The customer is a robotics start-up with one walking machine that carries a mechanical hand. Its operators steer both by closing their own fingers, and the first users are booked. They need a sensor glove for the right hand: a light outer skeleton on a work glove that only senses and never drives the fingers. Volume is one a year.

**What it must do**
- Give one voltage per digit for that digit's total curl, five in all. The joints need not be told apart.
- Follow a full fist: 90, 100 and 70 degrees at a finger's three joints, and 55 and 80 degrees at the thumb's two. Each digit must swing its signal by at least 1.5 V.
- Add no more than 0.04 N m at any joint.
- Leave the palm side free for gripping.

**What it must fit**
- Hands 23 to 25 cm round. Several operators share it, and each must be able to set the zero with hand tools.
- The machine's controller, which gives 5 V, can spare 5 mA in all and has five analogue inputs. Connection is by three-way servo leads with 2.54 mm pitch and 0.64 mm square pins, in the order signal, plus, ground.
- At most 220 g on the hand, and nothing more than 45 mm above the back of the glove, leads included, to clear the rail of the control stand.

**What it must survive**
- Dry indoor use.
- A snagged fingertip: 20 N through whatever carries that digit's motion.
- A 20 N tug on any lead.
- A 24 N sideways knock on the top of any sensor on the hand.

A failed sensor must come off with hand tools, leaving the glove and the other sensors in place.

The maker is a small sheet-metal and turning shop. It can make simple hand-press tools but no moulds, and one fitter does all the assembly.

# The design

**What the fist asks for**

1. **Measure the sum of the joints.** The wearer's joints lie about 10, 7 and 5 mm under the skin. A line over the back of the finger, with 0.6 mm of cloth and 1 mm of lift, has lever arms of 11.6, 8.6 and 6.6 mm. From a relaxed open hand the index closes by 90, 92 and 62 degrees, so it draws 11.6 × 1.57 + 8.6 × 1.61 + 6.6 × 1.08 = 39.2 mm. The thumb draws 24.6 mm.

2. **Use a cord to a slide potentiometer.** A rotary sensor at every joint means 14 sensors for five inputs, with their weight on the fingers. A resistive bend strip reads differently according to where the bend falls. A cord adds the joints mechanically, and the sensor stays on the back of the hand.

**Getting 39 mm into a 30 mm sensor**

3. **Double the cord.** With a single strand, the index slider has 27.5 mm ahead of it and would stop at 70 per cent of a fist. A 45 mm potentiometer would push the middle finger's spring post about 15 mm back, into the thumb's sensor. Instead the cord goes round a bobbin on the slider and back to a clamp, so the slider moves 19.6 mm. At least 6 mm is left in a fist; the little finger has the least.

4. **Fix the bobbin.** It is polished stainless steel with a 2.8 mm neck, and the cord slides round it. At a friction of 0.1, half a turn splits the pull 1.37 to 1, which the spring can afford.

5. **Size the spring for return and for comfort.** The finger springs are 0.38 mm music wire, 4.4 mm across, with 46 coils, which gives about 0.07 N/mm.
   - Open hand: 0.5 + 12 × 0.07 = 1.3 N, against at most 0.5 N of slider friction.
   - Fist: 2.7 N. The digit's strand carries 0.58 × (2.7 + 0.5) = 1.9 N, or 0.022 N m at the knuckle.
   - Hook bending in a fist: 16 × 2.7 × 4.02 / (π × 0.38³) = 1,010 MPa, roughly 40 per cent of the wire's strength.

   The thumb has less room, so its spring has 32 coils.

**Five sensors on one hand**

6. **Stand the boards on edge.** The finger sensors sit 22 to 25 mm apart. A standing unit takes about 20 mm from its clamp screw to its foot. Laid flat, the slider alone is 14.4 mm across, and with a spring and a foot beside it, both open from above, the unit needs about 24 mm. The thumb's sensor lies across the hand behind the index and middle sensors, roughly in line with its cord.

7. **One tapped back plate.** It is 1.52 mm 5052 aluminium, flat on the thumb side and rolled at 105 mm radius toward the little finger. M1.6 screws get 1.52 / 0.35 = 4.3 turns of thread, so sensors come off from above with no loose nuts beneath. Screw tips and the plug bracket's two clinch nuts lie in 3 mm of foam, and 1 mm of leather covers them.

8. **Brackets that are also the stops.** They are 1.9 mm sheet, 5 mm wide, and their feet widen to 7 mm round the screw holes. A foot 5 mm wide would see 231 MPa beside its hole in a 24 N knock, past the yield of about 190 MPa. The board's holes are 42 mm apart and the slider's skirt is 7 mm long, so 42 − 5 − 7 = 30 mm of travel remains; the thumb's leaning brackets leave 28.8 mm. The little finger's brackets are 3 mm taller, because its cord and spring pass over their feet.

**Keeping the cord on the finger**

9. **Rolled plates with steel tubes.** Tubes sewn to the cloth would tip under the cord. Each straight tube is epoxied along a 0.76 mm aluminium plate and stands at least 0.25 mm past both ends, so the cord does not meet that plate's edges. The tip plates carry no tube: in a fist the middle and ring fingers' cords lean on their polished rear edges, and the thumb's just touches. The bore is 1.3 mm for a 0.8 mm cord, and the mouths have a 0.5 mm radius. The thumb's saddle carries a bent tube that turns the cord toward its sensor.

10. **Let the cloth move.** Each plate is bonded only round its middle quarter, a tip plate by its dome. The cloth slides under the ends and stretches over the joint. The outer flanks of the ring and little base plates are cut back by 28 and 16 degrees to clear their neighbours.

11. **Clamp the cord where a wearer can reach it.** A small block at the front of each board is the nut for the board screw. It also carries a ceramic eyelet and takes a hexagon clamp screw. The spare cord is hitched behind the bracket and can be let out for a longer hand.

**Leads and supply**

12. **Use 10 kΩ tracks.** Each draws 5 V / 10 kΩ = 0.5 mA, or 2.5 mA in all. Servo leads run to five sockets on a bent bracket at the wrist, where one cable tie behind the shrouds takes a tug.

**Making one**

- Digit plates: laser-cut 5052, rolled and polished. This needs plain outlines and single curves. Only the tip plates need a punch and die, which suit a hand press.
- Brackets: laser-cut and bent, with the inside radius equal to the sheet thickness.
- Anchors, spring posts and bobbins: turned. Posts and bobbins share three diameters and one screw length.
- Guides: sawn from stock tube; one is bent, and its rest is a slice of bar.
- Pad and liner: cut from foam and leather sheet.
- Cord blocks: sawn from 6061 bar, then drilled and tapped in a jig.
- Back plate: laser-cut, rolled, then drilled and tapped in a jig.
- Springs: coiled from music wire, with a hook at each end.
- Bought: glove, potentiometers, eyelets, crimps, cord, leads, sleeves, screws, nuts, washers and cable tie.

**Putting it together**

1. Glue the straight tubes to their plates and rivet the anchors into the tip plates.
2. Glue the eyelets into the cord blocks, and fit brackets and blocks to every board but the little finger's.
3. Press the clinch nuts into the back plate and screw on the sensors. The little finger's brackets go on before its board, because their feet lie under it. Then fit the bobbins, posts and springs.
4. Fit the plug bracket, sockets and leads, and draw the tie tight.
5. Bond on the foam and leather, then bond the whole to the glove.
6. Bond on the digit plates, the thumb saddle, its rest and its guide.
7. Thread each cord, set the slider 2.5 to 4 mm off its rear stop with the hand open, or 7 mm for the thumb, and clamp it.

To change a sensor, free its cord and spring, pull its plug and undo its screws. Nothing bonded is touched.

**Check against the brief**

The model does not yet have the cut-back flanks on the middle and tip plates, the low-resistance strips on the potentiometers or the strain reliefs on the sensors' leads that are called for below.

| Target | Verdict |
|---|---|
| One signal per digit | Met. Different mixes of joint angles can give the same voltage. |
| Full fist | Met for slider travel, but missed for the plates: neighbouring middle and tip plates are estimated to touch from about three quarters of a fist, so the fingers must give sideways by a few millimetres. Before release, the middle and tip plates' flanks that face a neighbour must be cut back, as on the base plates. How far is still to be worked out on a closed hand, flank by flank: the index and middle fingers' centre lines come to about 21 mm apart there, less than their 24 mm of cloth, and each plate must stay wide enough to carry its cord. Cord wear at the tip plates' rear edges is to be tested. |
| 1.5 V swing | To be tested. The thumb is least: 5 × 12.3 / 35 = 1.8 V if the 35 mm track takes the whole 5 V, and less if the printed strips out to its terminals take a share. They are drawn in the same carbon, about 2.6 mm long and 1.6 mm wide beside the track's 2.4 mm. If equally resistive, they act as 2 × 2.6 × 2.4 / 1.6 = 7.8 mm more track and leave 5 × 12.3 / 42.8 = 1.4 V, a miss. The potentiometer must therefore be ordered with low-resistance strips, such as silver. |
| 0.04 N m per joint | To be tested. The cord gives 0.022 N m at the knuckle before guide friction and cloth stretch. The cloth at the little finger's middle joint is the tightest place. |
| Palm free | Met: the plates reach at most 80 degrees round from the crown of a finger, and all else is on the back. |
| Shared hands, own zero | Own zero: met by the clamp screws. Fit of the one size L glove on hands 23 to 25 cm round: not shown, to be tried at both hand sizes. |
| 5 V, 5 mA, servo leads | Met: 2.5 mA, five signals, and plugs of 2.54 mm pitch for 0.64 mm pins, in the order signal, plus, ground. |
| 220 g | Met on an estimate of 170 g. |
| 45 mm height | Met: the leads arch highest, at about 36 mm. |
| 20 N snag | To be tested. The bobbin and the slider's stop see 40 N against the stop's rated 50 N. The clamp is the weak spot: at 0.04 N m its screw presses with about 125 N, and at a cautious friction of 0.07 that holds 2 × 0.07 × 125 = 17.5 N under the washer. The corners before it and the hitched tail must supply the rest. Two right-angle corners raise the hold to 17.5 × e^(0.07π) = 21.8 N, a thin margin on an assumed friction; if the cord slips, the tail needs more turns round its screw head. |
| 20 N lead tug | To be tested. The plug bracket's outer leg bends at only 20 × 20.8 / 20 = 21 MPa if it takes it all, but each foot also twists about a single screw, the sockets rely on tape and the tie, and the sensors' own leads hang on their soldered tags. Before release each of those leads needs a strain relief at its board, which is not in the model yet. |
| 24 N knock | To be tested, because the phenolic board is unproven. The brackets hold by sum: at the tallest sensor the bend sees 24 × 18.6 / 3.0 = 149 MPa against about 190 MPa yield. The 7 mm foot sees 24 × 18.6 / 3.13 = 143 MPa beside its screw hole, even if the clamped screw head gives no help. |
| Dry indoor use | Met; the open tracks have no cover against dust or water, so the glove must stay indoors. |
| Sensor change | Met: screws, plug, cord and spring all come free by hand tools; the zero is then set again. |

design.py (build123d, millimetres) builds the pieces and their assembly, and ends with product, the parts list, where each made piece names the folder of its shop programs. Its other words: bodies: what moves as one, the first standing still; joins: how the copies of a body hold; joints: a tree, each at 0 in the pose drawn; couples: gears, screws, belts and cables; springs: their two ends; cables: drawn only; order: each copy with the way it comes from, and how far; show: about six seconds of the product at work; stands: false if it is held, hung or bolted down; in_place: wound, tied or threaded where it sits; yearly: how many are made in a year; spec: the ratings, loads, sizes and flows of such a product; drives: what moves each axis. Part 1 of 2:

FILE: design.py
"""Five-finger sensor glove: cords over the knuckles pull five slide potentiometers."""
import functools
import math

from build123d import *

# x runs toward the wrist, y toward the little finger; the palm is down.

# Digits. Each segment's own x points to the fingertip and its z out of the digit's back.
DIGITS = ("Index", "Middle", "Ring", "Little", "Thumb")
FINGERS = DIGITS[:4]
KNUCKLE = {"Index": (-6, -20, 41), "Middle": (-6, 6.5, 44), "Ring": (0, 32.5, 44.5), "Little": (5.5, 53, 40.5), "Thumb": (50.5, -57.5, 31)}
AIM = {"Index": (195, 5, -8), "Middle": (186, 2, 7), "Ring": (178, 5, 20), "Little": (163, 4, 12), "Thumb": (234, 8, -58)}  # heading, droop, roll
LENGTHS = {"Index": (47, 21), "Middle": (47, 23), "Ring": (45, 23), "Little": (30, 19), "Thumb": (30,)}  # joint to joint
BENDS = {"Index": (8, 8), "Middle": (9, 9), "Ring": (12, 11), "Little": (8, 9), "Thumb": (-10,)}  # at the middle and end joints
RADII = {"Index": (13, 12, 11), "Middle": (13, 12, 11), "Ring": (12, 12, 11), "Little": (10, 10, 9.5), "Thumb": (12, 11)}  # over the cloth
TIP_STRAIGHT = {"Index": 9, "Middle": 16, "Ring": 16, "Little": 8, "Thumb": 11}  # end joint to the fingertip's dome
PARTS = {**dict.fromkeys(FINGERS, ("base", "mid", "tip")), "Thumb": ("base", "tip")}
JOINTS = {**dict.fromkeys(FINGERS, ("knuckle", "middle joint", "end joint")), "Thumb": ("knuckle", "end joint")}
FINGER_RANGE, THUMB_RANGE = (90, 100, 70), (55, 80)  # from straight
FINGER_CURL, THUMB_CURL = (35, 55, 50), (32, 55)
HINGE_ROLL = {"Index": -1, "Middle": 2, "Ring": 5, "Little": 7, "Thumb": -58}  # the plates sit a little turned on the fingers
JOINT_DEPTH = (10, 7, 5)  # the centres of the wearer's joints under the skin of the digit's back, from the knuckle out
THUMB_ROOT_AIM, THUMB_ROOT_R = (241, 8, -52), 13.5

# Glove
CLOTH = 0.6
BACK_PANEL = 82  # half the angle that a digit's back panel spans
PALM_SEAM = 138
FULLNESS = 1.0  # of the palm seams
SLACK = {"Index": (7, 6, 3, 2.5, 1.5), "Thumb": (-10, -8, -1.5)}  # loose cloth at each section of a stall, on the side that faces the crotch
STALL_ROOT = 1  # the finger stalls begin so far behind the knuckles
HAND_ROWS = [  # x, y0, y1, z0, z1, widest at z, skew about z
    (4, -36, 58, 32, 51.5, 40, -9), (9, -39, 61, 27, 56.5, 39, -8), (22, -42, 62, 23, 58, 37, -4), (45, -41, 63, 20, 58, 36, 0),
    (70, -36, 62, 13, 58, 33, 0), (90, -28, 59, 7, 57.5, 31, 0), (103, -22, 56, 4, 54.5, 28.5, 0)]
HAND_FULLNESS = 2.35
THENAR_ROWS = [(2, FULLNESS, -10), (14, 3, -13), (28, 6, -12), (44, 2, -4)]  # behind the thumb's knuckle, fullness, web
CUFF_X, CUFF_END, CUFF_Y, CUFF_HALF = 113, 144, 18.5, (35.5, 25)
STRAP_T, STRAP_X, STRAP_W = 1.2, 2, 28
CUFF_Z = CUFF_HALF[1] + STRAP_T
LABEL_X, LABEL_Y, LABEL_W, LABEL_T = 5, (-13, 23), 21, 0.6
PATCH = [(22, -39), (48, -38), (46, -50), (43, -62), (22, -62)]  # suede patch in the crotch of the thumb, in plan
PATCH_T = 0.6
RIB_X, RIBS, RIB_PITCH, RIB_GAP = 21, 29, 3, 1
PANEL_Y, PANEL_Z = (-80, -10), 30  # the ribs run from the thumb to the back plate, and stop at the palm
KNUCKLE_SEAM, WRIST_SEAM, SEAM_W = 17, 108, 1.4  # the panel's two ends
GROOVE_DEPTH, GROOVE_BACK = 0.25, 0.75  # the cloth is thicker under ribs and seams
STITCH_SET, STITCH_W, STITCH_DEPTH, STITCH_ACROSS = 1.2, 0.6, 0.3, -17  # along both edges of the strap, and across it beside the label
LABEL_RIM, LABEL_SINK = 1.2, 0.3

# Digit plates, cord guides and anchors
PLATE_T = 0.76  # 0.030 in sheet
PLATE_HALF = {13: 68, 12: 72, 11: 75, 10: 80, 9.5: 80}  # half the angle that a plate wraps, by its radius
FLANK_CUT = {("Ring", 0): 28, ("Little", 0): 16}  # the angle taken off these base plates' outer flanks, which clear their neighbours in a fist
JOINT_GAP = {**dict.fromkeys(FINGERS, 1.5), "Thumb": 2.5}  # a plate stops so far from a joint
KNUCKLE_GAP = 4
BASE_CORNERS, MIDDLE_CORNERS, TIP_CORNER = (6, 6), (3, 6), 3  # rear, front
SADDLE_START, SADDLE_L, SADDLE_HALF, SADDLE_CORNERS = 2.5, 31, 42, (4, 6)
GUIDE_D, GUIDE_WALL = 2.5, 0.6
GUIDE_BORE = GUIDE_D - 2 * GUIDE_WALL
GUIDE_LIP = 0.5  # the radius of both mouths, polished
GUIDE_L = {"long": 42, "ring": 40, "medium": 25, "short": 20.5, "index": 18.5, "little": 16.5}  # each stands out past both ends of its plate, and keeps the cord off the edges
GUIDES = {"Index": ("long", "index"), "Middle": ("long", "short"), "Ring": ("ring", "short"), "Little": ("medium", "little"), "Thumb": ("medium",)}
SADDLE_SIZES = (THUMB_ROOT_R, SADDLE_L, SADDLE_CORNERS, SADDLE_HALF)
SADDLE_GUIDE = (6, 40, 24, 5)  # straight, bend angle, bend radius, straight
SADDLE_GUIDE_TURN = 80
REST_D, REST_AT = 4, 0.9  # under the saddle guide's raised end, at that share of its length
ANCHOR_D, ANCHOR_NECK, ANCHOR_SPIGOT = 4, 2, 1.5
ANCHOR_FLANGE, ANCHOR_GROOVE, ANCHOR_HEAD = 0.7, 1.1, 0.9
ANCHOR_EDGE = 0.6
ANCHOR_PIN, ANCHOR_SINK = ANCHOR_SPIGOT - 0.06, 2.2  # riveted flush into a countersink under the plate
ANCHOR_BACK = 1  # behind the dome
CORD_D = 0.8  # pre-stretched UHMWPE braid, which bears flexing and slides easily; it breaks at 600 N, and is knotted behind its crimp
CORD_LIFT = 1  # its mean height over the cloth while a joint bends
STRANDS = 2  # it slides round the slider's bobbin and runs back along the board's foot, so that the slider takes up a whole fist
SPARE_TURNS, KNOT_R = 1.5, 0.5  # its tail is hitched round the board screw's head, behind the bracket, and ends in a stopper knot
CRIMP_BORE, CRIMP_WALL, CRIMP_L, CRIMP_SET = (1.8, 0.9), 0.4, 4, 2.4  # oval, for both strands of the loop round the anchor

# Back plate: flat on the thumb side, rolled from there on. Places on it are (x, arc from its crown).
BACK_T, BACK_R, BACK_CROWN, BACK_FLAT = 1.52, 105, (15, 60), -9
BACK_OUTLINE = [(-2, -1, 30), (-2, -42, 8), (9, -52, 12), (50, -47, 100), (76, -43, 20), (93, -34, 5), (100, -20, 10), (100, 45, 4), (15, 45, 3)]  # x, arc, corner radius
LOBES, LOBE_R, LOBE_BLEND = ("Middle", "Ring"), 3.5, 2  # the front edge swells under these sensors' front feet, and leaves metal round their threads
PAD_T, LINER_T, PAD_INSET = 3, 1, 0.8  # the screws' tips and the clinch nuts lie in the pad, and the liner keeps them off the hand
SEAT_R = BACK_R - BACK_T - PAD_T - LINER_T

# Slide potentiometer, open frame, 30 of travel. A sensor's own x points away from its digit, along the spring's line.
BOARD_L, BOARD_H, BOARD_T = 46, 12, 1.6
BOARD_Y, BOARD_Z = 5.5, 10.5  # from the spring's line, and over the plate
MOUNT_X, MOUNT_Z = 21, -3.3
TRACK_T, TRACK_W, TRACK_Z, COLLECTOR_Z, TRACK_RUN = 0.1, 2.4, 2.6, -2.2, 17.5
TERMINAL_Z = (1.1, 4.3)
TERMINALS = {"black": (-MOUNT_X, TERMINAL_Z[1]), "red": (MOUNT_X, TERMINAL_Z[1]), "white": (MOUNT_X, TERMINAL_Z[0]), "spare": (-MOUNT_X, TERMINAL_Z[0])}
TERMINAL_TURN = {"black": 90, "red": 20, "white": 40, "spare": -90}  # each tag's lean from upright
TERMINAL_D, TERMINAL_HEAD, TERMINAL_RIM = 1.2, 2.2, 0.4
TERMINAL_PIN = ((1.8, 2.5), (0.8, 6))  # diameter and length of its shoulder and of its pin, which stand out of the track's side
TAG_Y, TAG_R, TAG_L = 3.2, 1, 2.5  # the tag stands clear of the slider
SLEEVE_D, SLEEVE_L = 1.8, 3
SLIDER_L, SLIDER_WALL, SLIDER_FRONT, SLIDER_PLAY = 9, 1.2, 2.8, 0.05
SKIRT_L, SKIRT_Z = 7, -0.9  # its lower part is shorter, and runs between the brackets
SLIDER_AT = {"Index": 12.5, "Middle": 12, "Ring": 11.5, "Little": 11, "Thumb": 7}  # with the hand open
EAR_L, EAR_W = 3, 1.2  # they ride on the board's edges
ARM_X, ARM_Z, ARM_W, ARM_T = -1.5, 2.8, 4, 2  # the slider's lever: from its middle, and its top over the plate
WIPER_T, WIPER_ROOM = 0.15, 1.9
SENSOR_AT = {"Index": (21.5, -19.5, 9), "Middle": (21.5, 3, -1), "Ring": (31.5, 28, -7), "Little": (40.5, 38.5, -5)}  # x and arc between the foot screws, fan angle
SENSOR_LIFT = {**dict.fromkeys(FINGERS, 0), "Little": 3}  # its cord and spring pass over its own feet
THUMB_SENSOR = ((80, -6.5, 58.5), 78, 6.5)  # origin, heading, climb

# Sensor brackets, fairleads, bobbins, springs and their posts
BRACKET_T, BRACKET_R, BRACKET_W, BRACKET_TOE = 1.9, 1.9, 5, 2.5  # the sheet bears a knock on the board
BRACKET_SIDE = {**dict.fromkeys(DIGITS, 1), "Little": -1}  # the foot points away from the board; under it where the back plate ends
BRACKET_TOP, BRACKET_CORNER = 2, 2  # over the board screw: it stays clear of the terminals
FOOT_REACH, FOOT_CORNER = 6.1, 1.5  # from the upright's middle to the foot screw
FOOT_W, FOOT_NECK = 7, 3.5  # a foot widens so far from the upright's middle, and keeps metal beside its screw holes
THUMB_FOOT_HOLES = (FOOT_REACH, FOOT_REACH + 4.5)
THUMB_FOOT = (FOOT_NECK, THUMB_FOOT_HOLES[1] + BRACKET_TOE)  # where the wide foot begins and ends
TRAVEL = 2 * (MOUNT_X - BRACKET_W / 2) - SKIRT_L  # the slider stops against a bracket at each end
THUMB_STOPS = (0.9, 0.3)  # the thumb's brackets stand square to the roll, and meet its slider so much sooner, behind and in front
FAIRLEAD_W, FAIRLEAD_H, FAIRLEAD_L = 4, 8.5, 7  # along the board, upright, and out from the board's face
EYE_Y, EYE_Z, EYE_HOLE, EYE_WALL = 1.2, 2.6, 2.6, 0.8  # low over the plate, in line with the digit's guide
RETURN_AT, RETURN_HOLE, RETURN_SINK = (2.1, 2.2), 1, 1.4  # the hole for the cord's standing end, from the eye toward the board and upward
EYELET_D, EYELET_BORE, EYELET_LIP = 2.5, 1.2, 0.6  # ceramic thread guide
BOBBIN_D, BOBBIN_NECK, BOBBIN_BORE, BOBBIN_H = 4.2, 2.8, 1.7, 6.1  # the spring posts have the same three diameters
ROUND_GROOVE, CORD_Z, HOOK_Z = 1, 1, 2.5  # the cord and the spring's hook each lie in a polished groove, so far over the bobbin's foot
POST_H, POST_HOOK_Z = 6.3, 5.3
# Across, wire, fitted, free, coils; ASTM A228 music wire, close wound with initial tension (N)
FINGER_SPRING, THUMB_SPRING, INITIAL_TENSION = (4.4, 0.38, 37, 25, 46), (4.4, 0.38, 28, 20, 32), 0.5
SPRING_SWING = {"Index": 0, "Middle": 0, "Ring": 0, "Little": -4, "Thumb": 0}

# Plug bracket and servo plugs
BRIDGE_T, BRIDGE_R, BRIDGE_W, BRIDGE_X = 1.21, 1.21, 10, 93.5
BRIDGE_SCREWS, BRIDGE_HEEL, BRIDGE_TOE = (-20, 40), (6, 5), 4.5  # arcs; screw to the first bend, and to the end
BRIDGE_TOP, BRIDGE_SPAN = 68, (23.5, 47)
TABLE_NECK, TABLE_EARS, TABLE_CORNER = 15.5, 2.5, 1  # the bracket's top runs on under the sockets, and behind them to a neck for the cable tie
TIE_W, TIE_T, TIE_HEAD = 2.5, 1, (4.7, 5, 3.6)  # it lies in the step behind the sockets' shrouds, with its head under the table
PIN_PITCH, PIN, CONTACT_GRIP = 2.54, 0.64, 0.02  # three-way JR servo connector
PLUG = (14, 2.7, 7.9)
SOCKET, SOCKET_TAIL, SOCKET_DEPTH = (19.5, 3.7, 10.4), 7.5, 5
SOCKET_X, SOCKET_Y = 80, 28.5
PLUG_ORDER = ("Thumb", "Index", "Middle", "Ring", "Little")
CORE_D = 1.2
CORES = ("black", "red", "white")
LEAD = {  # the flat lead's way from each sensor to its plug
    "Index": [(46, -1, 82), (50, 9, 80), (55, 19, 78), (62, 29, 75)], "Middle": [(46, 19, 85), (50, 26, 83), (59, 33, 77)],
    "Ring": [(56, 43, 83), (62, 44, 83)], "Little": [(65, 60, 74), (65, 53, 77), (66, 46, 76)], "Thumb": [(62, 3, 87), (57, 13, 75), (60, 21, 72)]}
BLACK_CORE = {  # it parts from the others and runs to the far terminal
    "Index": [(19, -10, 69), (32, -8, 74)], "Middle": [(15, 15, 72), (28, 15, 74), (37, 15, 80)], "Ring": [(24, 43, 67), (40, 41, 70), (48, 42, 79)],
    "Little": [(34, 66, 60), (52, 66, 62), (60, 67, 72)], "Thumb": [(61, -28, 81), (55, -23, 76), (60, -13, 71), (68, -5, 78)]}
EXTENSION = {
    "Thumb": [(120, 30, 70), (143, 39, 65), (165, 50, 60), (182, 54, 58)], "Index": [(120, 36, 72), (138, 48, 69), (160, 60, 64), (182, 64, 60)],
    "Middle": [(120, 41, 72), (137, 52, 70), (158, 65, 66), (182, 70, 62)], "Ring": [(119, 46, 72), (135, 58, 69), (156, 72, 65), (182, 77, 60)],
    "Little": [(117, 50, 73), (122, 59, 78), (125, 69, 83), (134, 74, 79), (146, 76, 70), (163, 82, 62), (182, 84, 58)]}

# Screws: thread, length, head diameter, head height, key; nuts: thread, across flats, height.
# All are set with thread lock; the clamp screws have a nylon patch, which holds again after each setting
SENSOR_THREAD, SENSOR_PITCH, SENSOR_HEAD = 1.6, 0.35, (3, 1.6, 1.5)  # tapped in the back plate, so that a sensor comes off from above; 0.1 N m
SHORT_SCREW, REAR_SCREW, FRONT_SCREW, LONG_SCREW = ((SENSOR_THREAD, length, *SENSOR_HEAD) for length in (4, 5, 6, 8))  # the rear screw ends at its nut, clear of the spring
CLAMP_SCREW, CLAMP_WASHER = (SENSOR_THREAD, 4, 3.2, 1.1), (4, 1.7, 0.3)  # a hexagon head, for a spanner from above, 0.04 N m; the washer's diameter, bore and thickness
BRIDGE_SCREW = (2.5, 5, 4.7, 1.4, 1.5)
SENSOR_NUT = (SENSOR_THREAD, 3.2, 1.3)
CLINCH_BODY, CLINCH_SHANK = (6.3, 1.5), (4.2, 0.9)  # self-clinching nut M2.5: it stays when the plug bracket comes off
SENSOR_HOLE, BRIDGE_HOLE = 1.8, 2.9
TIP_ROOM, CLINCH_ROOM = 3, 7  # holes in the pad

UP = (Align.CENTER, Align.CENTER, Align.MIN)
DOWN = (Align.CENTER, Align.CENTER, Align.MAX)
FLIP = Rot(180, 0, 0)


# Places

def polar(r, angle):
    """A point at that angle from the upright, leaning toward the first axis."""
    return r * math.sin(math.radians(angle)), r * math.cos(math.radians(angle))


def spot(place, x=0, y=0, z=0):
    return (place * Pos(x, y, z)).position


def way(place, x=0, y=0, z=0):
    return spot(place, x, y, z) - place.position


def aimed(at, heading, droop, roll):
    return Pos(at) * Rot(0, 0, heading) * Rot(0, droop, 0) * Rot(roll, 0, 0)


def segments(digit):
    """The place of each segment, from the knuckle out."""
    places = [aimed(KNUCKLE[digit], *AIM[digit])]
    for length, bend in zip(LENGTHS[digit], BENDS[digit]):
        places.append(places[-1] * Pos(length, 0, 0) * Rot(0, bend, 0))
    return places


def joint_centre(digit, k):
    return spot(SEGMENT[digit][k], z=RADII[digit][k] - CLOTH - JOINT_DEPTH[k])


def gap_before(digit, k):
    return JOINT_GAP[digit] if k else KNUCKLE_GAP


def plate_length(digit, k):
    return LENGTHS[digit][k] - gap_before(digit, k) - JOINT_GAP[digit]


BACK_AXIS = Pos(0, BACK_CROWN[0], BACK_CROWN[1] - BACK_R)
BACK_MID, PAD_MID, LINER_MID = BACK_R - BACK_T / 2, BACK_R - BACK_T - PAD_T / 2, SEAT_R + LINER_T / 2  # the layers that keep their length
FLAT_END = BACK_MID * math.radians(BACK_FLAT)


def on_back(x, arc, turn=0):
    """A place on the back plate's upper face, z outward."""
    rolled = max(arc, FLAT_END)
    return BACK_AXIS * Rot(-math.degrees(rolled / BACK_MID), 0, 0) * Pos(x, arc - rolled, BACK_R) * Rot(0, 0, turn)


def under(point):
    """x and arc of the place on the back plate that lies straight under a point."""
    p = spot(BACK_AXIS.inverse(), *point)
    arc = BACK_MID * math.atan2(p.Y, p.Z)
    return p.X, arc if arc > FLAT_END else FLAT_END + spot(on_back(0, FLAT_END).inverse(), *point).Y


SEGMENT = {d: segments(d) for d in DIGITS}
THUMB_ROOT = aimed(KNUCKLE["Thumb"], *THUMB_ROOT_AIM)
SENSOR = {d: on_back(*SENSOR_AT[d]) * Pos(0, -BOARD_Y - (BOARD_T + BRACKET_T) / 2 - BRACKET_SIDE[d] * FOOT_REACH, SENSOR_LIFT[d]) for d in FINGERS}
SENSOR["Thumb"] = aimed(THUMB_SENSOR[0], THUMB_SENSOR[1], -THUMB_SENSOR[2], 0)
BOARD = {d: SENSOR[d] * Pos(0, BOARD_Y, BOARD_Z) for d in DIGITS}
TURN_R = (SENSOR_THREAD + CORD_D) / 2  # of the cord round the clamp screw
BOBBIN = {d: SENSOR[d] * Pos(SLIDER_AT[d] + ARM_X, 0, ARM_Z) for d in DIGITS}
FAIRLEAD = {d: SENSOR[d] * Pos(-MOUNT_X, EYE_Y, EYE_Z) for d in DIGITS}  # about its eye
FAIRLEAD_SEAT, FAIRLEAD_FOOT = BOARD_Y - BOARD_T / 2 - EYE_Y, -EYE_HOLE / 2 - EYE_WALL
FAIRLEAD_SCREW_Z = BOARD_Z + MOUNT_Z - EYE_Z
CLAMP = {d: FAIRLEAD[d] * Pos(0, FAIRLEAD_SEAT - FAIRLEAD_L, FAIRLEAD_SCREW_Z) * Rot(90, 0, 0) for d in DIGITS}  # the outer end of the board screw's thread, z outward
ANCHOR = {d: SEGMENT[d][-1] * Pos(TIP_STRAIGHT[d] - ANCHOR_BACK, 0, RADII[d][-1] + PLATE_T) for d in DIGITS}


def plate_place(digit, k):
    return SEGMENT[digit][k] * Pos(gap_before(digit, k), 0, 0) * Rot(-FLANK_CUT.get((digit, k), 0) / 2, 0, 0)


def guide_place(digit, k):
    return SEGMENT[digit][k] * Pos(gap_before(digit, k) + (plate_length(digit, k) - GUIDE_L[GUIDES[digit][k]]) / 2, 0, RADII[digit][k] + PLATE_T + GUIDE_D / 2)


SADDLE = THUMB_ROOT * Pos(-SADDLE_START - SADDLE_L, 0, 0)
SADDLE_GUIDE_AT = THUMB_ROOT * Pos(-SADDLE_START, 0, THUMB_ROOT_R + PLATE_T + GUIDE_D / 2) * Rot(SADDLE_GUIDE_TURN, 0, 0) * Rot(0, 0, 180)


def thumb_bracket(end):
    """The thumb's board stands across the roll, so each of its brackets has its own lean and height: foot place, lean, height of the upright's hole."""
    hole = spot(BOARD["Thumb"], end * MOUNT_X, BOARD_T / 2 + BRACKET_T / 2, MOUNT_Z)
    across = way(BOARD["Thumb"], y=1)
    seat = Plane(on_back(*under(hole + across * sum(THUMB_FOOT_HOLES) / 2)))
    along = across.cross(seat.z_dir).normalized()
    rise = along.cross(across)
    height = ((hole - seat.origin).dot(seat.z_dir) - BRACKET_T / 2) / rise.dot(seat.z_dir)
    foot = Plane(hole - rise * height - seat.z_dir * BRACKET_T / 2, -along, seat.z_dir)
    return foot.location, math.degrees(math.asin(rise.dot(foot.y_dir))), height


THUMB_BRACKET = {end: thumb_bracket(end) for end in (-1, 1)}
UPRIGHT_H = BOARD_Z + MOUNT_Z - BRACKET_T / 2
BRACKET = [on_back(*SENSOR_AT[d]) * Pos(end * MOUNT_X, 0, 0) * Rot(0, 0, 90 + 90 * BRACKET_SIDE[d]) for d in FINGERS for end in (-1, 1)]
FOOT = BRACKET + [THUMB_BRACKET[end][0] * Pos(0, -y, 0) for end in (-1, 1) for y in THUMB_FOOT_HOLES]


def spring_sizes(digit):
    return THUMB_SPRING if digit == "Thumb" else FINGER_SPRING


def spring_line(digit):
    """The spring's place, from the far side of the bobbin's neck to that of the post's, and the post's place."""
    hook, reach, height = spot(BOBBIN[digit], z=HOOK_Z), spring_sizes(digit)[2] - BOBBIN_NECK, POST_HOOK_Z
    ahead = way(SENSOR[digit] * Rot(0, 0, SPRING_SWING[digit]), x=1)
    for _ in range(3):
        post = on_back(*under(hook + ahead * reach - way(SENSOR[digit], z=height)))
        ahead = (spot(post, z=height) - hook).normalized()
    return Plane(hook - ahead * BOBBIN_NECK / 2, way(post, z=1).cross(ahead), ahead).location, post


SPRING = {d: spring_line(d)[0] for d in DIGITS}
POST = {d: spring_line(d)[1] for d in DIGITS}
BRIDGE_FOOT = [on_back(BRIDGE_X, arc) for arc in BRIDGE_SCREWS]
SOCKET_AT = {d: Pos(SOCKET_X, SOCKET_Y + k * SOCKET[1], BRIDGE_TOP + SOCKET[2] / 2) for k, d in enumerate(PLUG_ORDER)}
PACK_W = len(PLUG_ORDER) * SOCKET[1]
PACK = Pos(SOCKET_X + SOCKET[0], SOCKET_Y + (PACK_W - SOCKET[1]) / 2, BRIDGE_TOP)  # on the table, in the middle of the shrouds' rear edge
BACK_THREADS = FOOT + list(POST.values())
BACK_HOLES = [(p, SENSOR_THREAD, TIP_ROOM) for p in BACK_THREADS] + [(p, CLINCH_SHANK[0], CLINCH_ROOM) for p in BRIDGE_FOOT]



def gusset_points(r, full, loose, side):
    """A gusset's arc, from the back panel's edge to the palm seam."""
    return polar(r, side * BACK_PANEL), polar(r + 0.3 * full + 0.6 * loose, side * (BACK_PANEL + PALM_SEAM) / 2), polar(r + full + loose, side * PALM_SEAM)


def stall_section(place, r, full=0.0, slack=0.0):
    """Across a finger stall: back panel, two gussets and palm panel."""
    left, right = (gusset_points(r, full, max(side * slack, 0), side) for side in (-1, 1))
    with BuildSketch(Plane(place * Plane.YZ.location)) as section:
        with BuildLine():
            ThreePointArc(left[0], (0, r), right[0])
            ThreePointArc(*left)
            ThreePointArc(*right)
            ThreePointArc(left[-1], (0, -r - full - abs(slack) / 3), right[-1])
        make_face()
    return section.sketch


def stall_rows(digit, k):
    """Sections of a segment in its own frame: where it leaves the one before, and both ends of its plate."""
    r, slack = RADII[digit][k], SLACK.get(digit, (0,) * 5)
    if k:
        place, *sizes = stall_rows(digit, k - 1)[-1]
        root = (SEGMENT[digit][k].inverse() * SEGMENT[digit][k - 1] * place, *sizes)
    elif digit == "Thumb":
        behind, *sizes = THENAR_ROWS[0]
        root = (SEGMENT[digit][0].inverse() * THUMB_ROOT * Pos(-behind, 0, 0), THUMB_ROOT_R, *sizes)
    else:
        root = (Pos(-STALL_ROOT, 0, 0), r, 0, slack[0])
    if k == len(LENGTHS[digit]):
        return [root, (Pos(JOINT_GAP[digit], 0, 0), r, 0, 0)]
    return [root, (Pos(gap_before(digit, k), 0, 0), r, FULLNESS, slack[2 * k + 1]), (Pos(LENGTHS[digit][k] - JOINT_GAP[digit], 0, 0), r, FULLNESS, slack[2 * k + 2])]


def thimble_section(straight, outer, inner, start):
    """Half the section of a wall that runs along x from start, and closes in a dome beyond straight."""
    with BuildSketch() as section:
        with Locations((straight, 0)):
            SlotCenterPoint((-20, 0), (0, 0), 2 * outer)
            SlotCenterPoint((-20, 0), (0, 0), 2 * inner, mode=Mode.SUBTRACT)
        with Locations((start, 0)):
            Rectangle(50, 20, align=Align.MIN, mode=Mode.INTERSECT)
    return section.sketch


def stall(digit, k):
    rows, r = stall_rows(digit, k), RADII[digit][k]
    outside, inside = ([stall_section(place, radius - wall, *rest) for place, radius, *rest in rows] for wall in (0, CLOTH))
    with BuildPart() as part:
        loft(outside, ruled=True)
        loft(inside, ruled=True, mode=Mode.SUBTRACT)
        if k == len(LENGTHS[digit]):
            revolve(thimble_section(TIP_STRAIGHT[digit], r, r - CLOTH, JOINT_GAP[digit]), Axis.X)
    return part.part


def oval(plane, y0, y1, z0, z1, mid, n):
    """A rounded section from y0 to y1 and z0 to z1, widest at mid; n is 2 for an ellipse and more for a fuller one."""
    bulge = lambda v: math.copysign(abs(v) ** (2 / n), v)
    turns = [math.radians(a) for a in range(-90, 270, 15)]
    points = [((y0 + y1) / 2 + (y1 - y0) / 2 * bulge(math.cos(t)), mid + (z1 - mid if math.sin(t) > 0 else mid - z0) * bulge(math.sin(t))) for t in turns]
    with BuildSketch(plane) as section:
        with BuildLine():
            Spline(*points, periodic=True)
        make_face()
    return section.sketch


def back_section(r, depth, reach=50):
    """A band across the hand that follows the back plate, from radius r outward by depth."""
    with BuildSketch(Plane.YZ.offset(-20)) as section:
        with BuildLine(Pos(BACK_CROWN[0], BACK_CROWN[1] - BACK_R)):
            ends = []
            for radius in (r, r + depth):
                roll = ThreePointArc(polar(radius, BACK_FLAT), (0, radius), polar(radius, 35))
                flat = Line(roll @ 0, roll @ 0 - (roll % 0) * reach)
                ends.append((flat @ 1, roll @ 1))
            for a, b in zip(*ends):
                Line(a, b)
        make_face()
    return section.sketch


@functools.cache
def thenar(wall):
    """The ball of the thumb, so far inside the cloth's outer face."""
    sections = [stall_section(THUMB_ROOT * Pos(-behind, 0, 0), THUMB_ROOT_R - wall, *sizes) for behind, *sizes in THENAR_ROWS]
    with BuildPart() as part:
        loft(sections)
    return part.part


@functools.cache
def hand_form(wall):
    """The hand from the finger roots to the cuff, so far inside the cloth's outer face."""
    sections = []
    for k, (x, y0, y1, z0, z1, mid, skew) in enumerate(HAND_ROWS):
        plane = Plane(Pos(x + wall * (k == 0), BACK_CROWN[0], 0) * Rot(0, 0, skew) * Pos(0, -BACK_CROWN[0], 0) * Plane.YZ.location)
        sections.append(oval(plane, y0 + wall, y1 - wall, z0 + wall, z1 - wall, mid, HAND_FULLNESS))
    a, b = (half - wall for half in CUFF_HALF)
    sections.append(oval(Plane.YZ.offset(CUFF_X), CUFF_Y - a, CUFF_Y + a, CUFF_Z - b, CUFF_Z + b, CUFF_Z, 2))
    seat = back_section(SEAT_R - wall, 20)
    roots = [[stall_section(SEGMENT[d][0] * place, r - wall, *rest) for place, r, *rest in (stall_rows(d, 0)[0], (Pos(-18, 0, -3), RADII[d][0] - 3.5, 0, stall_rows(d, 0)[0][3]))] for d in FINGERS]
    ball = thenar(wall)
    with BuildPart() as part:
        loft(sections)
        extrude(seat, amount=160, dir=(1, 0, 0), mode=Mode.SUBTRACT)
        for root in roots:
            loft(root, ruled=True)
        add(ball)
    return part.part


def make_glove_hand():
    outside, inside, floor, back = (hand_form(wall) for wall in (0, CLOTH, GROOVE_DEPTH, GROOVE_BACK))
    panel, wrist, edge = PANEL_Y[1] - PANEL_Y[0], CUFF_Y + 2 * CUFF_HALF[0] - PANEL_Y[0], (Align.CENTER, Align.MIN)
    with BuildSketch(Plane.XY.offset(PANEL_Z)) as grooves:
        with Locations(*[(RIB_X + k * RIB_PITCH, PANEL_Y[0]) for k in range(RIBS)]):
            Rectangle(RIB_GAP, panel, align=edge)
        for x, length in ((KNUCKLE_SEAM, panel), (WRIST_SEAM, wrist)):
            with Locations((x, PANEL_Y[0])):
                Rectangle(SEAM_W, length, align=edge)
    with BuildSketch(Plane.XY.offset(PANEL_Z - 1)) as backed:
        with Locations((KNUCKLE_SEAM - SEAM_W, PANEL_Y[0])):
            Rectangle(WRIST_SEAM - KNUCKLE_SEAM, panel + 1, align=Align.MIN)
        with Locations((WRIST_SEAM, PANEL_Y[0])):
            Rectangle(3 * SEAM_W, wrist, align=edge)
    with BuildPart() as backing:
        add(floor)
        add(back, mode=Mode.SUBTRACT)
        extrude(backed.sketch, amount=40, mode=Mode.INTERSECT)
    with BuildPart() as part:
        add(outside)
        add(inside, mode=Mode.SUBTRACT)
        extrude(grooves.sketch, amount=40, mode=Mode.SUBTRACT)
        add(backing.part)
    return part.part


def make_glove_patch():
    outside, hand = thenar(-PATCH_T), hand_form(0)
    with BuildPart() as part:
        with BuildSketch(Plane.XY.offset(20)):
            Polygon(*PATCH, align=None)
        extrude(amount=40, dir=(0, 0, 1))
        add(outside, mode=Mode.INTERSECT)
        add(hand, mode=Mode.SUBTRACT)
    return part.part


def gusset_section(place, r, full, slack):
    """Across a layer of suede on the gusset that faces the crotch."""
    side = math.copysign(1, slack)
    with BuildSketch(Plane(place * Plane.YZ.location)) as section:
        with BuildLine():
            inner, outer = (ThreePointArc(*gusset_points(radius, full, abs(slack), side)) for radius in (r, r + PATCH_T))
            Line(inner @ 0, outer @ 0)
            Line(inner @ 1, outer @ 1)
        make_face()
    return section.sketch


def make_glove_thumb_patch():
    sections = [gusset_section(*row) for row in stall_rows("Thumb", 0)]
    with BuildPart() as part:
        loft(sections, ruled=True)
    return part.part


def cuff_band(inner, thickness, width, between=None):
    """A layer round the wrist; between limits it to a stretch of the top."""
    with BuildPart() as part:
        with BuildSketch(Plane.YZ):
            Ellipse(*(half + inner + thickness for half in CUFF_HALF))
            Ellipse(*(half + inner for half in CUFF_HALF), mode=Mode.SUBTRACT)
            if between:
                with Locations((between[0], 0)):
                    Rectangle(between[1] - between[0], 40, align=Align.MIN, mode=Mode.INTERSECT)
        extrude(amount=width)
    return part.part


def make_glove_index_base():
    return stall("Index", 0)


def make_glove_index_mid():
    return stall("Index", 1)


def make_glove_index_tip():
    return stall("Index", 2)


def make_glove_middle_base():
    return stall("Middle", 0)


def make_glove_middle_mid():
    return stall("Middle", 1)


def make_glove_middle_tip():
    return stall("Middle", 2)


def make_glove_ring_base():
    return stall("Ring", 0)


def make_glove_ring_mid():
    return stall("Ring", 1)


def make_glove_ring_tip():
    return stall("Ring", 2)


def make_glove_little_base():
    return stall("Little", 0)


def make_glove_little_mid():
    return stall("Little", 1)


def make_glove_little_tip():
    return stall("Little", 2)


def make_glove_thumb_base():
    return stall("Thumb", 0)


def make_glove_thumb_tip():
    return stall("Thumb", 1)


def make_glove_cuff():
    return cuff_band(-CLOTH, CLOTH, CUFF_END - CUFF_X)


def make_glove_strap():
    strap, floor = cuff_band(0, STRAP_T, STRAP_W), STRAP_T - STITCH_DEPTH
    along, across = cuff_band(floor, STRAP_T, STITCH_W), cuff_band(floor, STRAP_T, STRAP_W - 2 * STITCH_SET, (STITCH_ACROSS, STITCH_ACROSS + STITCH_W))
    with BuildPart() as part:
        add(strap)
        with Locations((STITCH_SET, 0, 0), (STRAP_W - STITCH_SET - STITCH_W, 0, 0)):
            add(along, mode=Mode.SUBTRACT)
        with Locations((STITCH_SET, 0, 0)):
            add(across, mode=Mode.SUBTRACT)
    return part.part


def make_glove_label():
    label = cuff_band(STRAP_T, LABEL_T, LABEL_W, LABEL_Y)
    field = cuff_band(STRAP_T + LABEL_T - LABEL_SINK, LABEL_T, LABEL_W - 2 * LABEL_RIM, (LABEL_Y[0] + LABEL_RIM, LABEL_Y[1] - LABEL_RIM))
    with BuildPart() as part:
        add(label)
        with Locations((LABEL_RIM, 0, 0)):
            add(field, mode=Mode.SUBTRACT)
    return part.part


# Digit plates, guides and anchors

def in_plan(blank, across):
    """A blank's outline as seen from above once it is rolled; across gives the y of each line of the blank."""
    traces = [[(p.X, across(p.Y)) for p in (edge @ (k / 6) for k in range(7))] for edge in blank.edges()]
    with BuildSketch() as plan:
        with BuildLine():
            for points in traces:
                if min(abs(a - b) for a, b in zip(points[0], points[-1])) < 1e-6:
                    Line(points[0], points[-1])
                else:
                    Spline(*points)
        make_face()
    return plan.sketch


def plate_blank(r, length, corners, half):
    with BuildSketch() as blank:
        Rectangle(length, 2 * math.radians(half) * (r + PLATE_T / 2), align=(Align.MIN, Align.CENTER))
        fillet(blank.vertices().group_by(Axis.X)[0], corners[0])
        fillet(blank.vertices().group_by(Axis.X)[-1], corners[1])
    return blank.sketch


def rolled_plate(r, length, corners, half):
    plan = in_plan(plate_blank(r, length, corners, half), lambda v: r * math.sin(v / (r + PLATE_T / 2)))
    with BuildPart() as finger:
        Cylinder(r, 3 * length, rotation=(0, 90, 0))
        extrude(plan, amount=2 * r, dir=(0, 0, 1), mode=Mode.INTERSECT)
    seat = finger.faces().sort_by(Axis.Z)[-1]
    with BuildPart() as part:
        thicken(seat, PLATE_T)
    return part.part


def tip_plate(digit):
    r, straight = RADII[digit][-1], TIP_STRAIGHT[digit]
    section = thimble_section(straight, r + PLATE_T, r, 0)
    with BuildPart() as part:
        revolve(section, Axis.X, 180)
        with BuildSketch(Plane.XZ) as trim:
            with Locations((JOINT_GAP[digit], polar(r, PLATE_HALF[r])[1])):
                Rectangle(50, 20, align=Align.MIN)
            fillet(trim.vertices().group_by(Axis.X)[0].sort_by(Axis.Y)[0], TIP_CORNER)
        extrude(amount=20, both=True, mode=Mode.INTERSECT)
        with Locations((straight - ANCHOR_BACK, 0, r)):
            Cylinder(ANCHOR_SPIGOT / 2, 4, mode=Mode.SUBTRACT)
            Cone(ANCHOR_SINK, 0, ANCHOR_SINK, mode=Mode.SUBTRACT)
    return part.part


def plate_sizes(digit, k):
    return RADII[digit][k], plate_length(digit, k), MIDDLE_CORNERS if k else BASE_CORNERS, PLATE_HALF[RADII[digit][k]] - FLANK_CUT.get((digit, k), 0) / 2


def make_base_plate():
    return rolled_plate(*plate_sizes("Index", 0))


def make_ring_base_plate():
    return rolled_plate(*plate_sizes("Ring", 0))


def make_little_base_plate():
    return rolled_plate(*plate_sizes("Little", 0))


def make_thumb_plate():
    return rolled_plate(*plate_sizes("Thumb", 0))


def make_index_middle_plate():
    return rolled_plate(*plate_sizes("Index", 1))


def make_middle_plate():
    return rolled_plate(*plate_sizes("Middle", 1))


def make_little_middle_plate():
    return rolled_plate(*plate_sizes("Little", 1))


def make_thumb_saddle():
    return rolled_plate(*SADDLE_SIZES)


def make_index_tip_plate():
    return tip_plate("Index")


def make_long_tip_plate():
    return tip_plate("Middle")


def make_little_tip_plate():
    return tip_plate("Little")


def make_thumb_tip_plate():
    return tip_plate("Thumb")


def tube(d, bore, length, plane=Plane.YZ):
    with BuildPart() as part:
        with BuildSketch(plane):
            Circle(d / 2)
            Circle(bore / 2, mode=Mode.SUBTRACT)
        extrude(amount=length)
    return part.part


def guide(path):
    with BuildPart() as part:
        with BuildSketch(Plane.YZ):
            Circle(GUIDE_D / 2)
            Circle(GUIDE_BORE / 2, mode=Mode.SUBTRACT)
        sweep(path=path)
        fillet([end.inner_wires()[0].edge() for end in part.faces().filter_by(GeomType.PLANE)], GUIDE_LIP)
    return part.part


def straight_path(kind):
    with BuildLine() as path:
        Line((0, 0), (GUIDE_L[kind], 0))
    return path.wire()


def make_long_guide():
    return guide(straight_path("long"))


def make_ring_guide():
    return guide(straight_path("ring"))


def make_medium_guide():
    return guide(straight_path("medium"))


def make_short_guide():
    return guide(straight_path("short"))


def make_index_guide():
    return guide(straight_path("index"))


def make_little_guide():
    return guide(straight_path("little"))


def saddle_path():
    first, angle, radius, last = SADDLE_GUIDE
    with BuildLine(Plane.XZ) as path:
        lead = Line((0, 0), (first, 0))
        bend = JernArc(lead @ 1, (1, 0), radius, angle)
        Line(bend @ 1, bend @ 1 + (bend % 1) * last)
    return path.wire()


def make_saddle_guide():
    return guide(saddle_path())


def guide_rest():
    """The rest under the saddle guide: its place on the saddle, its height and the slope of its top."""
    path, onto_saddle = saddle_path(), SADDLE.inverse() * SADDLE_GUIDE_AT
    at, along = spot(onto_saddle, *(path @ REST_AT)), way(onto_saddle, *(path % REST_AT))
    out = Vector(0, at.Y, at.Z).normalized()
    foot, slope = Vector(at.X, 0, 0) + out * (THUMB_ROOT_R + PLATE_T), math.asin(along.dot(out))
    return SADDLE * Plane(foot, along - out * along.dot(out), out).location, (at - foot).length - GUIDE_D / 2 / math.cos(slope), math.degrees(slope)


REST, REST_H, REST_SLOPE = guide_rest()


def make_guide_rest():
    with BuildPart() as part:
        Cylinder(REST_D / 2, 2 * REST_H, align=UP)
        split(bisect_by=Plane(Pos(0, 0, REST_H) * Rot(0, -REST_SLOPE, 0)), keep=Keep.BOTTOM)
    return part.part


def anchor(tail):
    """The stud, with that outline of its tail from the axis to the shoulder."""
    neck, top = ANCHOR_FLANGE + ANCHOR_GROOVE, ANCHOR_FLANGE + ANCHOR_GROOVE + ANCHOR_HEAD
    with BuildPart() as part:
        with BuildSketch(Plane.XZ) as profile:
            Polygon(*tail, (ANCHOR_PIN / 2, 0), (ANCHOR_D / 2, 0), (ANCHOR_D / 2, ANCHOR_FLANGE), (ANCHOR_NECK / 2, ANCHOR_FLANGE),
                    (ANCHOR_NECK / 2, neck), (ANCHOR_D / 2, neck), (ANCHOR_D / 2, top), (0, top), align=None)
            fillet(profile.vertices().group_by(Axis.Y)[-1].sort_by(Axis.X)[-1], ANCHOR_EDGE)
        revolve(axis=Axis.Z)
    return part.part


def make_cord_anchor():
    return anchor([(0, -PLATE_T), (ANCHOR_SINK / 2, -PLATE_T), (ANCHOR_PIN / 2, (ANCHOR_SINK - ANCHOR_PIN) / 2 - PLATE_T)])


def make_cord_crimp():
    with BuildPart() as part:
        with BuildSketch(Plane.YZ):
            SlotOverall(*(size + 2 * CRIMP_WALL for size in CRIMP_BORE))
            SlotOverall(*CRIMP_BORE, mode=Mode.SUBTRACT)
        extrude(amount=CRIMP_L)
    return part.part


# Back plate and pad

def back_blank(inset=0.0):
    with BuildSketch() as blank:
        Polygon(*[p[:2] for p in BACK_OUTLINE], align=None)
        for x, arc, r in BACK_OUTLINE:
            fillet(blank.vertices().sort_by_distance((x, arc, 0))[0], r)
        for centre in (Vector(under(FOOT[2 * FINGERS.index(d)].position)) for d in LOBES):
            with Locations(centre):
                Circle(LOBE_R)
            fillet(blank.vertices().filter_by(lambda v: abs((v.center() - centre).length - LOBE_R) < 0.01), LOBE_BLEND)
        if inset:
            offset(amount=-inset)
    return blank.sketch


def stretched(arc, ratio):
    """An arc of one layer, measured on a layer that is ratio times as long in the roll."""
    return arc + max(arc - FLAT_END, 0) * (ratio - 1)


def back_faces(blank, below, middle):
    """The flat and the rolled upper face of a layer so far below the back plate's top."""
    section, plan = back_section(BACK_R - below - 1, 1), in_plan(blank, lambda arc: spot(on_back(0, stretched(arc, BACK_MID / middle)), z=-below).Y)
    with BuildPart() as layer:
        extrude(section, amount=160, dir=(1, 0, 0))
        extrude(plan, amount=100, dir=(0, 0, 1), mode=Mode.INTERSECT)
    return layer.faces().filter_by(lambda f: f.normal_at().Z > 0.5)


def make_back_plate():
    faces = back_faces(back_blank(), 0, BACK_MID)
    with BuildPart() as part:
        thicken(faces, -BACK_T)
        for place, d, _ in BACK_HOLES:
            with Locations(place):
                Cylinder(d / 2, 6, mode=Mode.SUBTRACT)
    return part.part


def make_pad():
    faces = back_faces(back_blank(PAD_INSET), BACK_T, PAD_MID)
    with BuildPart() as part:
        thicken(faces, -PAD_T)
        for place, _, room in BACK_HOLES:
            with Locations(place):
                Cylinder(room / 2, 12, mode=Mode.SUBTRACT)
    return part.part


def make_liner():
    faces = back_faces(back_blank(PAD_INSET), BACK_T + PAD_T, LINER_MID)
    with BuildPart() as part:
        thicken(faces, -LINER_T)
    return part.part


# Slide potentiometer: one bought unit, about the middle of its board, tracks toward -y

def make_potentiometer_board():
    with BuildPart() as part:
        with BuildSketch(Plane.XZ):
            RectangleRounded(BOARD_L, BOARD_H, 0.5)
            with Locations((-MOUNT_X, MOUNT_Z), (MOUNT_X, MOUNT_Z)):
                Circle(SENSOR_HOLE / 2, mode=Mode.SUBTRACT)
            with Locations(*TERMINALS.values()):
                Circle(TERMINAL_D / 2, mode=Mode.SUBTRACT)
        extrude(amount=BOARD_T / 2, both=True)
    return part.part


def printed_strip(z, cores):
    with BuildPart() as part:
        with BuildSketch(Plane.XZ.offset(BOARD_T / 2)):
            with Locations((0, z)):
                Rectangle(2 * TRACK_RUN, TRACK_W)
            for x, end in (TERMINALS[c] for c in cores):
                start = Vector(math.copysign(TRACK_RUN - 1, x), z + 0.3)
                SlotArc(Edge.make_line(start, (x, end)), 1.6)
                with Locations((x, end)):
                    Circle(TERMINAL_HEAD / 2 + 0.1)
                    Circle(TERMINAL_D / 2, mode=Mode.SUBTRACT)
        extrude(amount=TRACK_T)
    return part.part


def make_potentiometer_track():
    return printed_strip(TRACK_Z, ("black", "red"))


def make_potentiometer_collector():
    return printed_strip(COLLECTOR_Z, ("white",))


def make_potentiometer_terminal():
    """Riveted through the board along y; its pin stands out in front, and its tag turns up behind."""
    front, back = -BOARD_T / 2 - TRACK_T, BOARD_T / 2
    with BuildPart() as part:
        with BuildLine(Plane.YZ) as path:
            FilletPolyline((front, 0), (TAG_Y, 0), (TAG_Y, TAG_L), radius=TAG_R)
        with BuildSketch(Plane.XZ.offset(-front)):
            Circle(TERMINAL_D / 2)
        sweep(path=path.line)
        with BuildSketch(Plane.XZ.offset(-front), Plane.XZ.offset(-back - TERMINAL_RIM)):
            Circle(TERMINAL_HEAD / 2)
        extrude(amount=TERMINAL_RIM)
        with Locations(Plane.XZ.offset(-front)):
            for d, length in TERMINAL_PIN:
                Cylinder(d / 2, length, align=UP)
    return part.part


def make_potentiometer_slider():
    top, back = BOARD_H / 2 + SLIDER_WALL, BOARD_T / 2 + SLIDER_WALL
    with BuildPart() as part:
        with Locations((0, -SLIDER_FRONT, 0)):
            Box(SLIDER_L, SLIDER_FRONT + back, 2 * top, align=(Align.CENTER, Align.MIN, Align.CENTER))
        fillet(part.edges().filter_by(Axis.X).group_by(Axis.Z)[-1], 0.6)
        with Locations(*[(end * (SLIDER_L + SKIRT_L) / 4, 0, SKIRT_Z) for end in (-1, 1)]):
            Box((SLIDER_L - SKIRT_L) / 2, 2 * SLIDER_FRONT, top, align=DOWN, mode=Mode.SUBTRACT)
        with Locations(*[(0, 0, side * (top - (SLIDER_WALL - SLIDER_PLAY) / 2)) for side in (-1, 1)]):
            Box(SLIDER_L / 2 + EAR_L, EAR_W, SLIDER_WALL - SLIDER_PLAY, align=(Align.MAX, Align.CENTER, Align.CENTER))
        with Locations((0, back, -top)):  # the keel, which carries the lever
            Box(SKIRT_L, SLIDER_FRONT + back, BOARD_Z - top - ARM_Z + ARM_T, align=(Align.CENTER, Align.MAX, Align.MAX))
        with BuildSketch(Plane.XY.offset(ARM_Z - BOARD_Z)):
            with Locations((ARM_X, -BOARD_Y)):
                Rectangle(ARM_W, BOARD_Y, align=(Align.CENTER, Align.MIN))
                Circle(ARM_W / 2)
                Circle(SENSOR_THREAD / 2, mode=Mode.SUBTRACT)
        extrude(amount=-ARM_T)
        Box(SLIDER_L, BOARD_T + 2 * SLIDER_PLAY, BOARD_H + 2 * SLIDER_PLAY, mode=Mode.SUBTRACT)
        Box(SLIDER_L, WIPER_ROOM, BOARD_H - 2, align=(Align.CENTER, Align.MAX, Align.CENTER), mode=Mode.SUBTRACT)
    return part.part


def make_potentiometer_wiper():
    root, tip = -WIPER_ROOM, -BOARD_T / 2 - TRACK_T
    with BuildPart() as part:
        with Locations((2.5, root, (TRACK_Z + COLLECTOR_Z) / 2)):
            Box(2, WIPER_T, TRACK_Z - COLLECTOR_Z + 1.4, align=(Align.CENTER, Align.MIN, Align.CENTER))
        with BuildSketch(*(Plane.XY.offset(z) for z in (TRACK_Z, COLLECTOR_Z))):  # a sprung finger on each strip
            Polygon((1.5, root), (1.5, root + WIPER_T), (-1.5, tip), (-2.2, tip), (-2.2, tip - WIPER_T), (-1.5, tip - WIPER_T), align=None)
        extrude(amount=0.7, both=True)
    return part.part


def make_terminal_sleeve():
    return tube(SLEEVE_D, TERMINAL_D, SLEEVE_L, Plane.XY)

# Brackets, fairleads, bobbins, springs and posts

def strip(plane, points, t, r):
    """The edge of a bent strip: its middle line runs through points, with the inside radius r at each."""
    with BuildSketch(plane) as section:
        with BuildLine():
            FilletPolyline(*points, radius=r + t / 2)
        trace(line_width=t)
    return section.sketch


def bracket_body(lean, height, reach, corner=0.0):
    """An angle whose bend lies at y = corner, its foot toward -y, with the board screw's hole in the upright."""
    bend = Vector(corner, BRACKET_T / 2)
    section = strip(Plane.YZ, [(corner - reach, bend.Y), bend, bend + Vector(polar(height + BRACKET_TOP, lean))], BRACKET_T, BRACKET_R)
    with BuildPart() as part:
        extrude(section, amount=BRACKET_W / 2, both=True)
        fillet(part.edges().filter_by(lambda e: abs(e.length - BRACKET_T) < 0.01).filter_by_position(Axis.Z, height, 2 * height), BRACKET_CORNER)
        with Locations(Pos(0, *tuple(bend + Vector(polar(height, lean)))[:2]) * Rot(90 - lean, 0, 0)):
            Cylinder(SENSOR_HOLE / 2, 4, mode=Mode.SUBTRACT)
    return part.part


def finger_bracket(height):
    body = bracket_body(0, height, FOOT_REACH, FOOT_REACH)
    with BuildPart() as part:
        add(body)
        with BuildSketch():
            with Locations((0, -BRACKET_TOE)):
                RectangleRounded(FOOT_W, FOOT_REACH - FOOT_NECK + BRACKET_TOE, FOOT_CORNER, align=(Align.CENTER, Align.MIN))
        extrude(amount=BRACKET_T)
        Cylinder(SENSOR_HOLE / 2, 4, mode=Mode.SUBTRACT)
    return part.part


def make_sensor_bracket():
    return finger_bracket(UPRIGHT_H)


def make_little_bracket():
    return finger_bracket(UPRIGHT_H + SENSOR_LIFT["Little"])


def thumb_bracket_part(end):
    body = bracket_body(*THUMB_BRACKET[end][1:], THUMB_FOOT_HOLES[0])
    with BuildPart() as part:
        add(body)
        with BuildSketch():
            with Locations((0, -THUMB_FOOT[0])):
                RectangleRounded(FOOT_W, THUMB_FOOT[1] - THUMB_FOOT[0], FOOT_CORNER, align=(Align.CENTER, Align.MAX))
        extrude(amount=BRACKET_T)
        with Locations(*[(0, -y) for y in THUMB_FOOT_HOLES]):
            Cylinder(SENSOR_HOLE / 2, 4, mode=Mode.SUBTRACT)
    return part.part


def make_thumb_front_bracket():
    return thumb_bracket_part(-1)


def make_thumb_rear_bracket():
    return thumb_bracket_part(1)


def make_fairlead():
    """The nut of the front board screw. It carries the eyelet that keeps the cord off the back plate's edge, and holds the cord's standing end."""
    with BuildPart() as part:
        with Locations((0, FAIRLEAD_SEAT, FAIRLEAD_FOOT)):
            Box(FAIRLEAD_W, FAIRLEAD_L, FAIRLEAD_H, align=(Align.CENTER, Align.MAX, Align.MIN))
        with Locations(Plane.YZ.offset(FAIRLEAD_W / 2)):
            Hole(EYE_HOLE / 2)
        with Locations(*[Pos(end * FAIRLEAD_W / 2, *RETURN_AT) * Rot(0, end * 90, 0) for end in (-1, 1)]):
            CounterSinkHole(RETURN_HOLE / 2, RETURN_SINK / 2, counter_sink_angle=90)
        with Locations(Pos(0, FAIRLEAD_SEAT, FAIRLEAD_SCREW_Z) * Rot(-90, 0, 0)):
            Hole(SENSOR_THREAD / 2)
    return part.part


def make_cord_eyelet():
    with BuildPart() as part:
        with BuildSketch() as section:
            with Locations((0, EYELET_BORE / 2)):
                Rectangle(FAIRLEAD_W, (EYELET_D - EYELET_BORE) / 2, align=(Align.CENTER, Align.MIN))
            fillet(section.vertices().group_by(Axis.Y)[0], EYELET_LIP)
        revolve(axis=Axis.X)
    return part.part


def grooved_sleeve(height, *grooves):
    """A sleeve on a screw, with a round groove at each of those heights."""
    with BuildPart() as part:
        with BuildSketch(Plane.XZ):
            with Locations((BOBBIN_BORE / 2, 0)):
                Rectangle((BOBBIN_D - BOBBIN_BORE) / 2, height, align=Align.MIN)
            with Locations(*[(BOBBIN_NECK / 2, z) for z in grooves]):
                SlotOverall(BOBBIN_D, ROUND_GROOVE, align=(Align.MIN, Align.CENTER), mode=Mode.SUBTRACT)
        revolve(axis=Axis.Z)
    return part.part


def make_cord_bobbin():
    """Screwed fast on the slider's lever. The cord slides round its lower groove, and the spring, hooked just above, keeps a slack cord from coming off."""
    return grooved_sleeve(BOBBIN_H, CORD_Z, HOOK_Z)


def make_spring_post():
    return grooved_sleeve(POST_H, POST_HOOK_Z)


def spring_body(across, wire, fitted, *_):
    return tube(across, across - 2 * wire, fitted, Plane.XY)


def make_finger_spring():
    return spring_body(*FINGER_SPRING)


def make_thumb_spring():
    return spring_body(*THUMB_SPRING)


def bridge_line():
    """The middle line of the plug bracket, as (y, z): near foot, ramp, top, far leg and foot."""
    on_foot = lambda k, y: tuple(spot(BRIDGE_FOOT[k], 0, y, BRIDGE_T / 2))[1:]
    top = [(y, BRIDGE_TOP - BRIDGE_T / 2) for y in BRIDGE_SPAN]
    return [on_foot(0, -BRIDGE_TOE), on_foot(0, BRIDGE_HEEL[0]), *top, on_foot(1, -BRIDGE_HEEL[1]), on_foot(1, BRIDGE_TOE)]


def table_face():
    """The table under the sockets, about the middle of their shrouds' rear edge."""
    strip_edge = BRIDGE_X + BRIDGE_W / 2 - PACK.position.X
    with BuildSketch() as face:
        with Locations((strip_edge, 0)):
            Rectangle(TIE_W - strip_edge, TABLE_NECK, align=(Align.MIN, Align.CENTER))
            Rectangle(SOCKET[0] + strip_edge, PACK_W, align=(Align.MAX, Align.CENTER))
        fillet(face.vertices().group_by(Axis.X)[0], TABLE_CORNER)
        with Locations((TIE_W, 0)):
            RectangleRounded(TABLE_EARS, PACK_W, TABLE_CORNER, align=(Align.MIN, Align.CENTER))
    return face.sketch


def make_plug_bracket():
    section, table = strip(Plane.YZ.offset(BRIDGE_X), bridge_line(), BRIDGE_T, BRIDGE_R), PACK * table_face()
    with BuildPart() as part:
        extrude(section, amount=BRIDGE_W / 2, both=True)
        ends = part.edges().filter_by(lambda e: abs(e.length - BRIDGE_T) < 0.01).sort_by(Axis.Y)
        fillet(ends[:2] + ends[-2:], BRIDGE_W / 2 - 1)
        extrude(table, amount=BRIDGE_T, dir=(0, 0, -1))
        with Locations(*BRIDGE_FOOT):
            Cylinder(BRIDGE_HOLE / 2, 3, mode=Mode.SUBTRACT)
    return part.part


def make_cable_tie():
    """Drawn tight round the five sockets' tails and the table's neck, and cut off."""
    half, step = (PACK_W - SOCKET[1] + PLUG[1]) / 2, (SOCKET[2] - PLUG[2]) / 2
    side = [(TABLE_NECK / 2, -BRIDGE_T), (half, step), (half, step + PLUG[2])]
    loop = side + [(-y, z) for y, z in reversed(side)]
    with BuildPart() as part:
        with BuildSketch(Plane.YZ):
            Polygon(*loop, align=None)
            offset(amount=TIE_T)
            Polygon(*loop, align=None, mode=Mode.SUBTRACT)
        extrude(amount=TIE_W)
        with Locations((TIE_W / 2, 0, -BRIDGE_T)):
            Box(*TIE_HEAD, align=DOWN)
    return part.part


# Plugs and fasteners

def make_servo_plug():
    """Its mouth is at x = 0 and its wires leave toward -x."""
    with BuildPart() as part:
        Box(*PLUG, align=(Align.MAX, Align.CENTER, Align.CENTER))
        chamfer(part.edges().filter_by(Axis.X).group_by(Axis.Y)[-1], 0.5)  # keys it to the socket
        with Locations(*[(0, 0, k * PIN_PITCH) for k in (-1, 0, 1)]):
            Box(2 * SOCKET_DEPTH, PIN - CONTACT_GRIP, PIN - CONTACT_GRIP, mode=Mode.SUBTRACT)
            with Locations((-PLUG[0], 0, 0)):
                Box(4, 1.7, 1.7, mode=Mode.SUBTRACT)
            with Locations((-PLUG[0] / 2, -PLUG[1] / 2, 0)):  # latch windows
                Box(2.5, 0.8, 1.5, mode=Mode.SUBTRACT)
    return part.part


def make_servo_socket():
    """Its mouth is at x = 0 and its wires leave toward +x."""
    ahead = (Align.MIN, Align.CENTER, Align.CENTER)
    with BuildPart() as part:
        with BuildSketch(Plane.YZ):
            RectangleRounded(*SOCKET[1:], 0.4)
        extrude(amount=SOCKET[0])
        Box(SOCKET[0] + SOCKET_TAIL, *PLUG[1:], align=ahead)
        with BuildSketch(Plane.YZ) as mouth:
            Rectangle(PLUG[1] + 0.1, PLUG[2] + 0.1)
            chamfer(mouth.vertices().group_by(Axis.X)[-1], 0.5)
        extrude(amount=SOCKET_DEPTH, mode=Mode.SUBTRACT)
        with Locations(*[(0, 0, k * PIN_PITCH) for k in (-1, 0, 1)]):
            with Locations((0.5, 0, 0)):
                Box(SOCKET_DEPTH, PIN, PIN, align=ahead)
            with Locations((SOCKET[0] + SOCKET_TAIL, 0, 0)):
                Box(4, 1.7, 1.7, mode=Mode.SUBTRACT)
    return part.part


def screw(d, length, head, height, key, button=False):
    with BuildPart() as part:
        Cylinder(head / 2, height, align=UP)
        fillet(part.edges().sort_by(Axis.Z)[-1], 0.85 * height if button else 0.1 * d)
        Cylinder(d / 2, length, align=DOWN)
        with BuildSketch(Plane.XY.offset(height)):
            RegularPolygon(key / 2, 6, major_radius=False)
        extrude(amount=-0.55 * height, mode=Mode.SUBTRACT)
    return part.part


def nut(d, flats, height):
    with BuildPart() as part:
        with BuildSketch():
            RegularPolygon(flats / 2, 6, major_radius=False)
            Circle(d / 2, mode=Mode.SUBTRACT)
        extrude(amount=height)
    return part.part


def make_short_screw():
    return screw(*SHORT_SCREW)


def make_rear_screw():
    return screw(*REAR_SCREW)


def make_front_screw():
    return screw(*FRONT_SCREW)


def make_clamp_screw():
    d, length, flats, height = CLAMP_SCREW
    with BuildPart() as part:
        with BuildSketch():
            RegularPolygon(flats / 2, 6, major_radius=False)
        extrude(amount=height)
        Cylinder(d / 2, length, align=DOWN)
    return part.part


def make_clamp_washer():
    return tube(*CLAMP_WASHER, Plane.XY)


def make_long_screw():
    return screw(*LONG_SCREW)


def make_bracket_screw():
    return screw(*BRIDGE_SCREW, button=True)


def make_sensor_nut():
    return nut(*SENSOR_NUT)
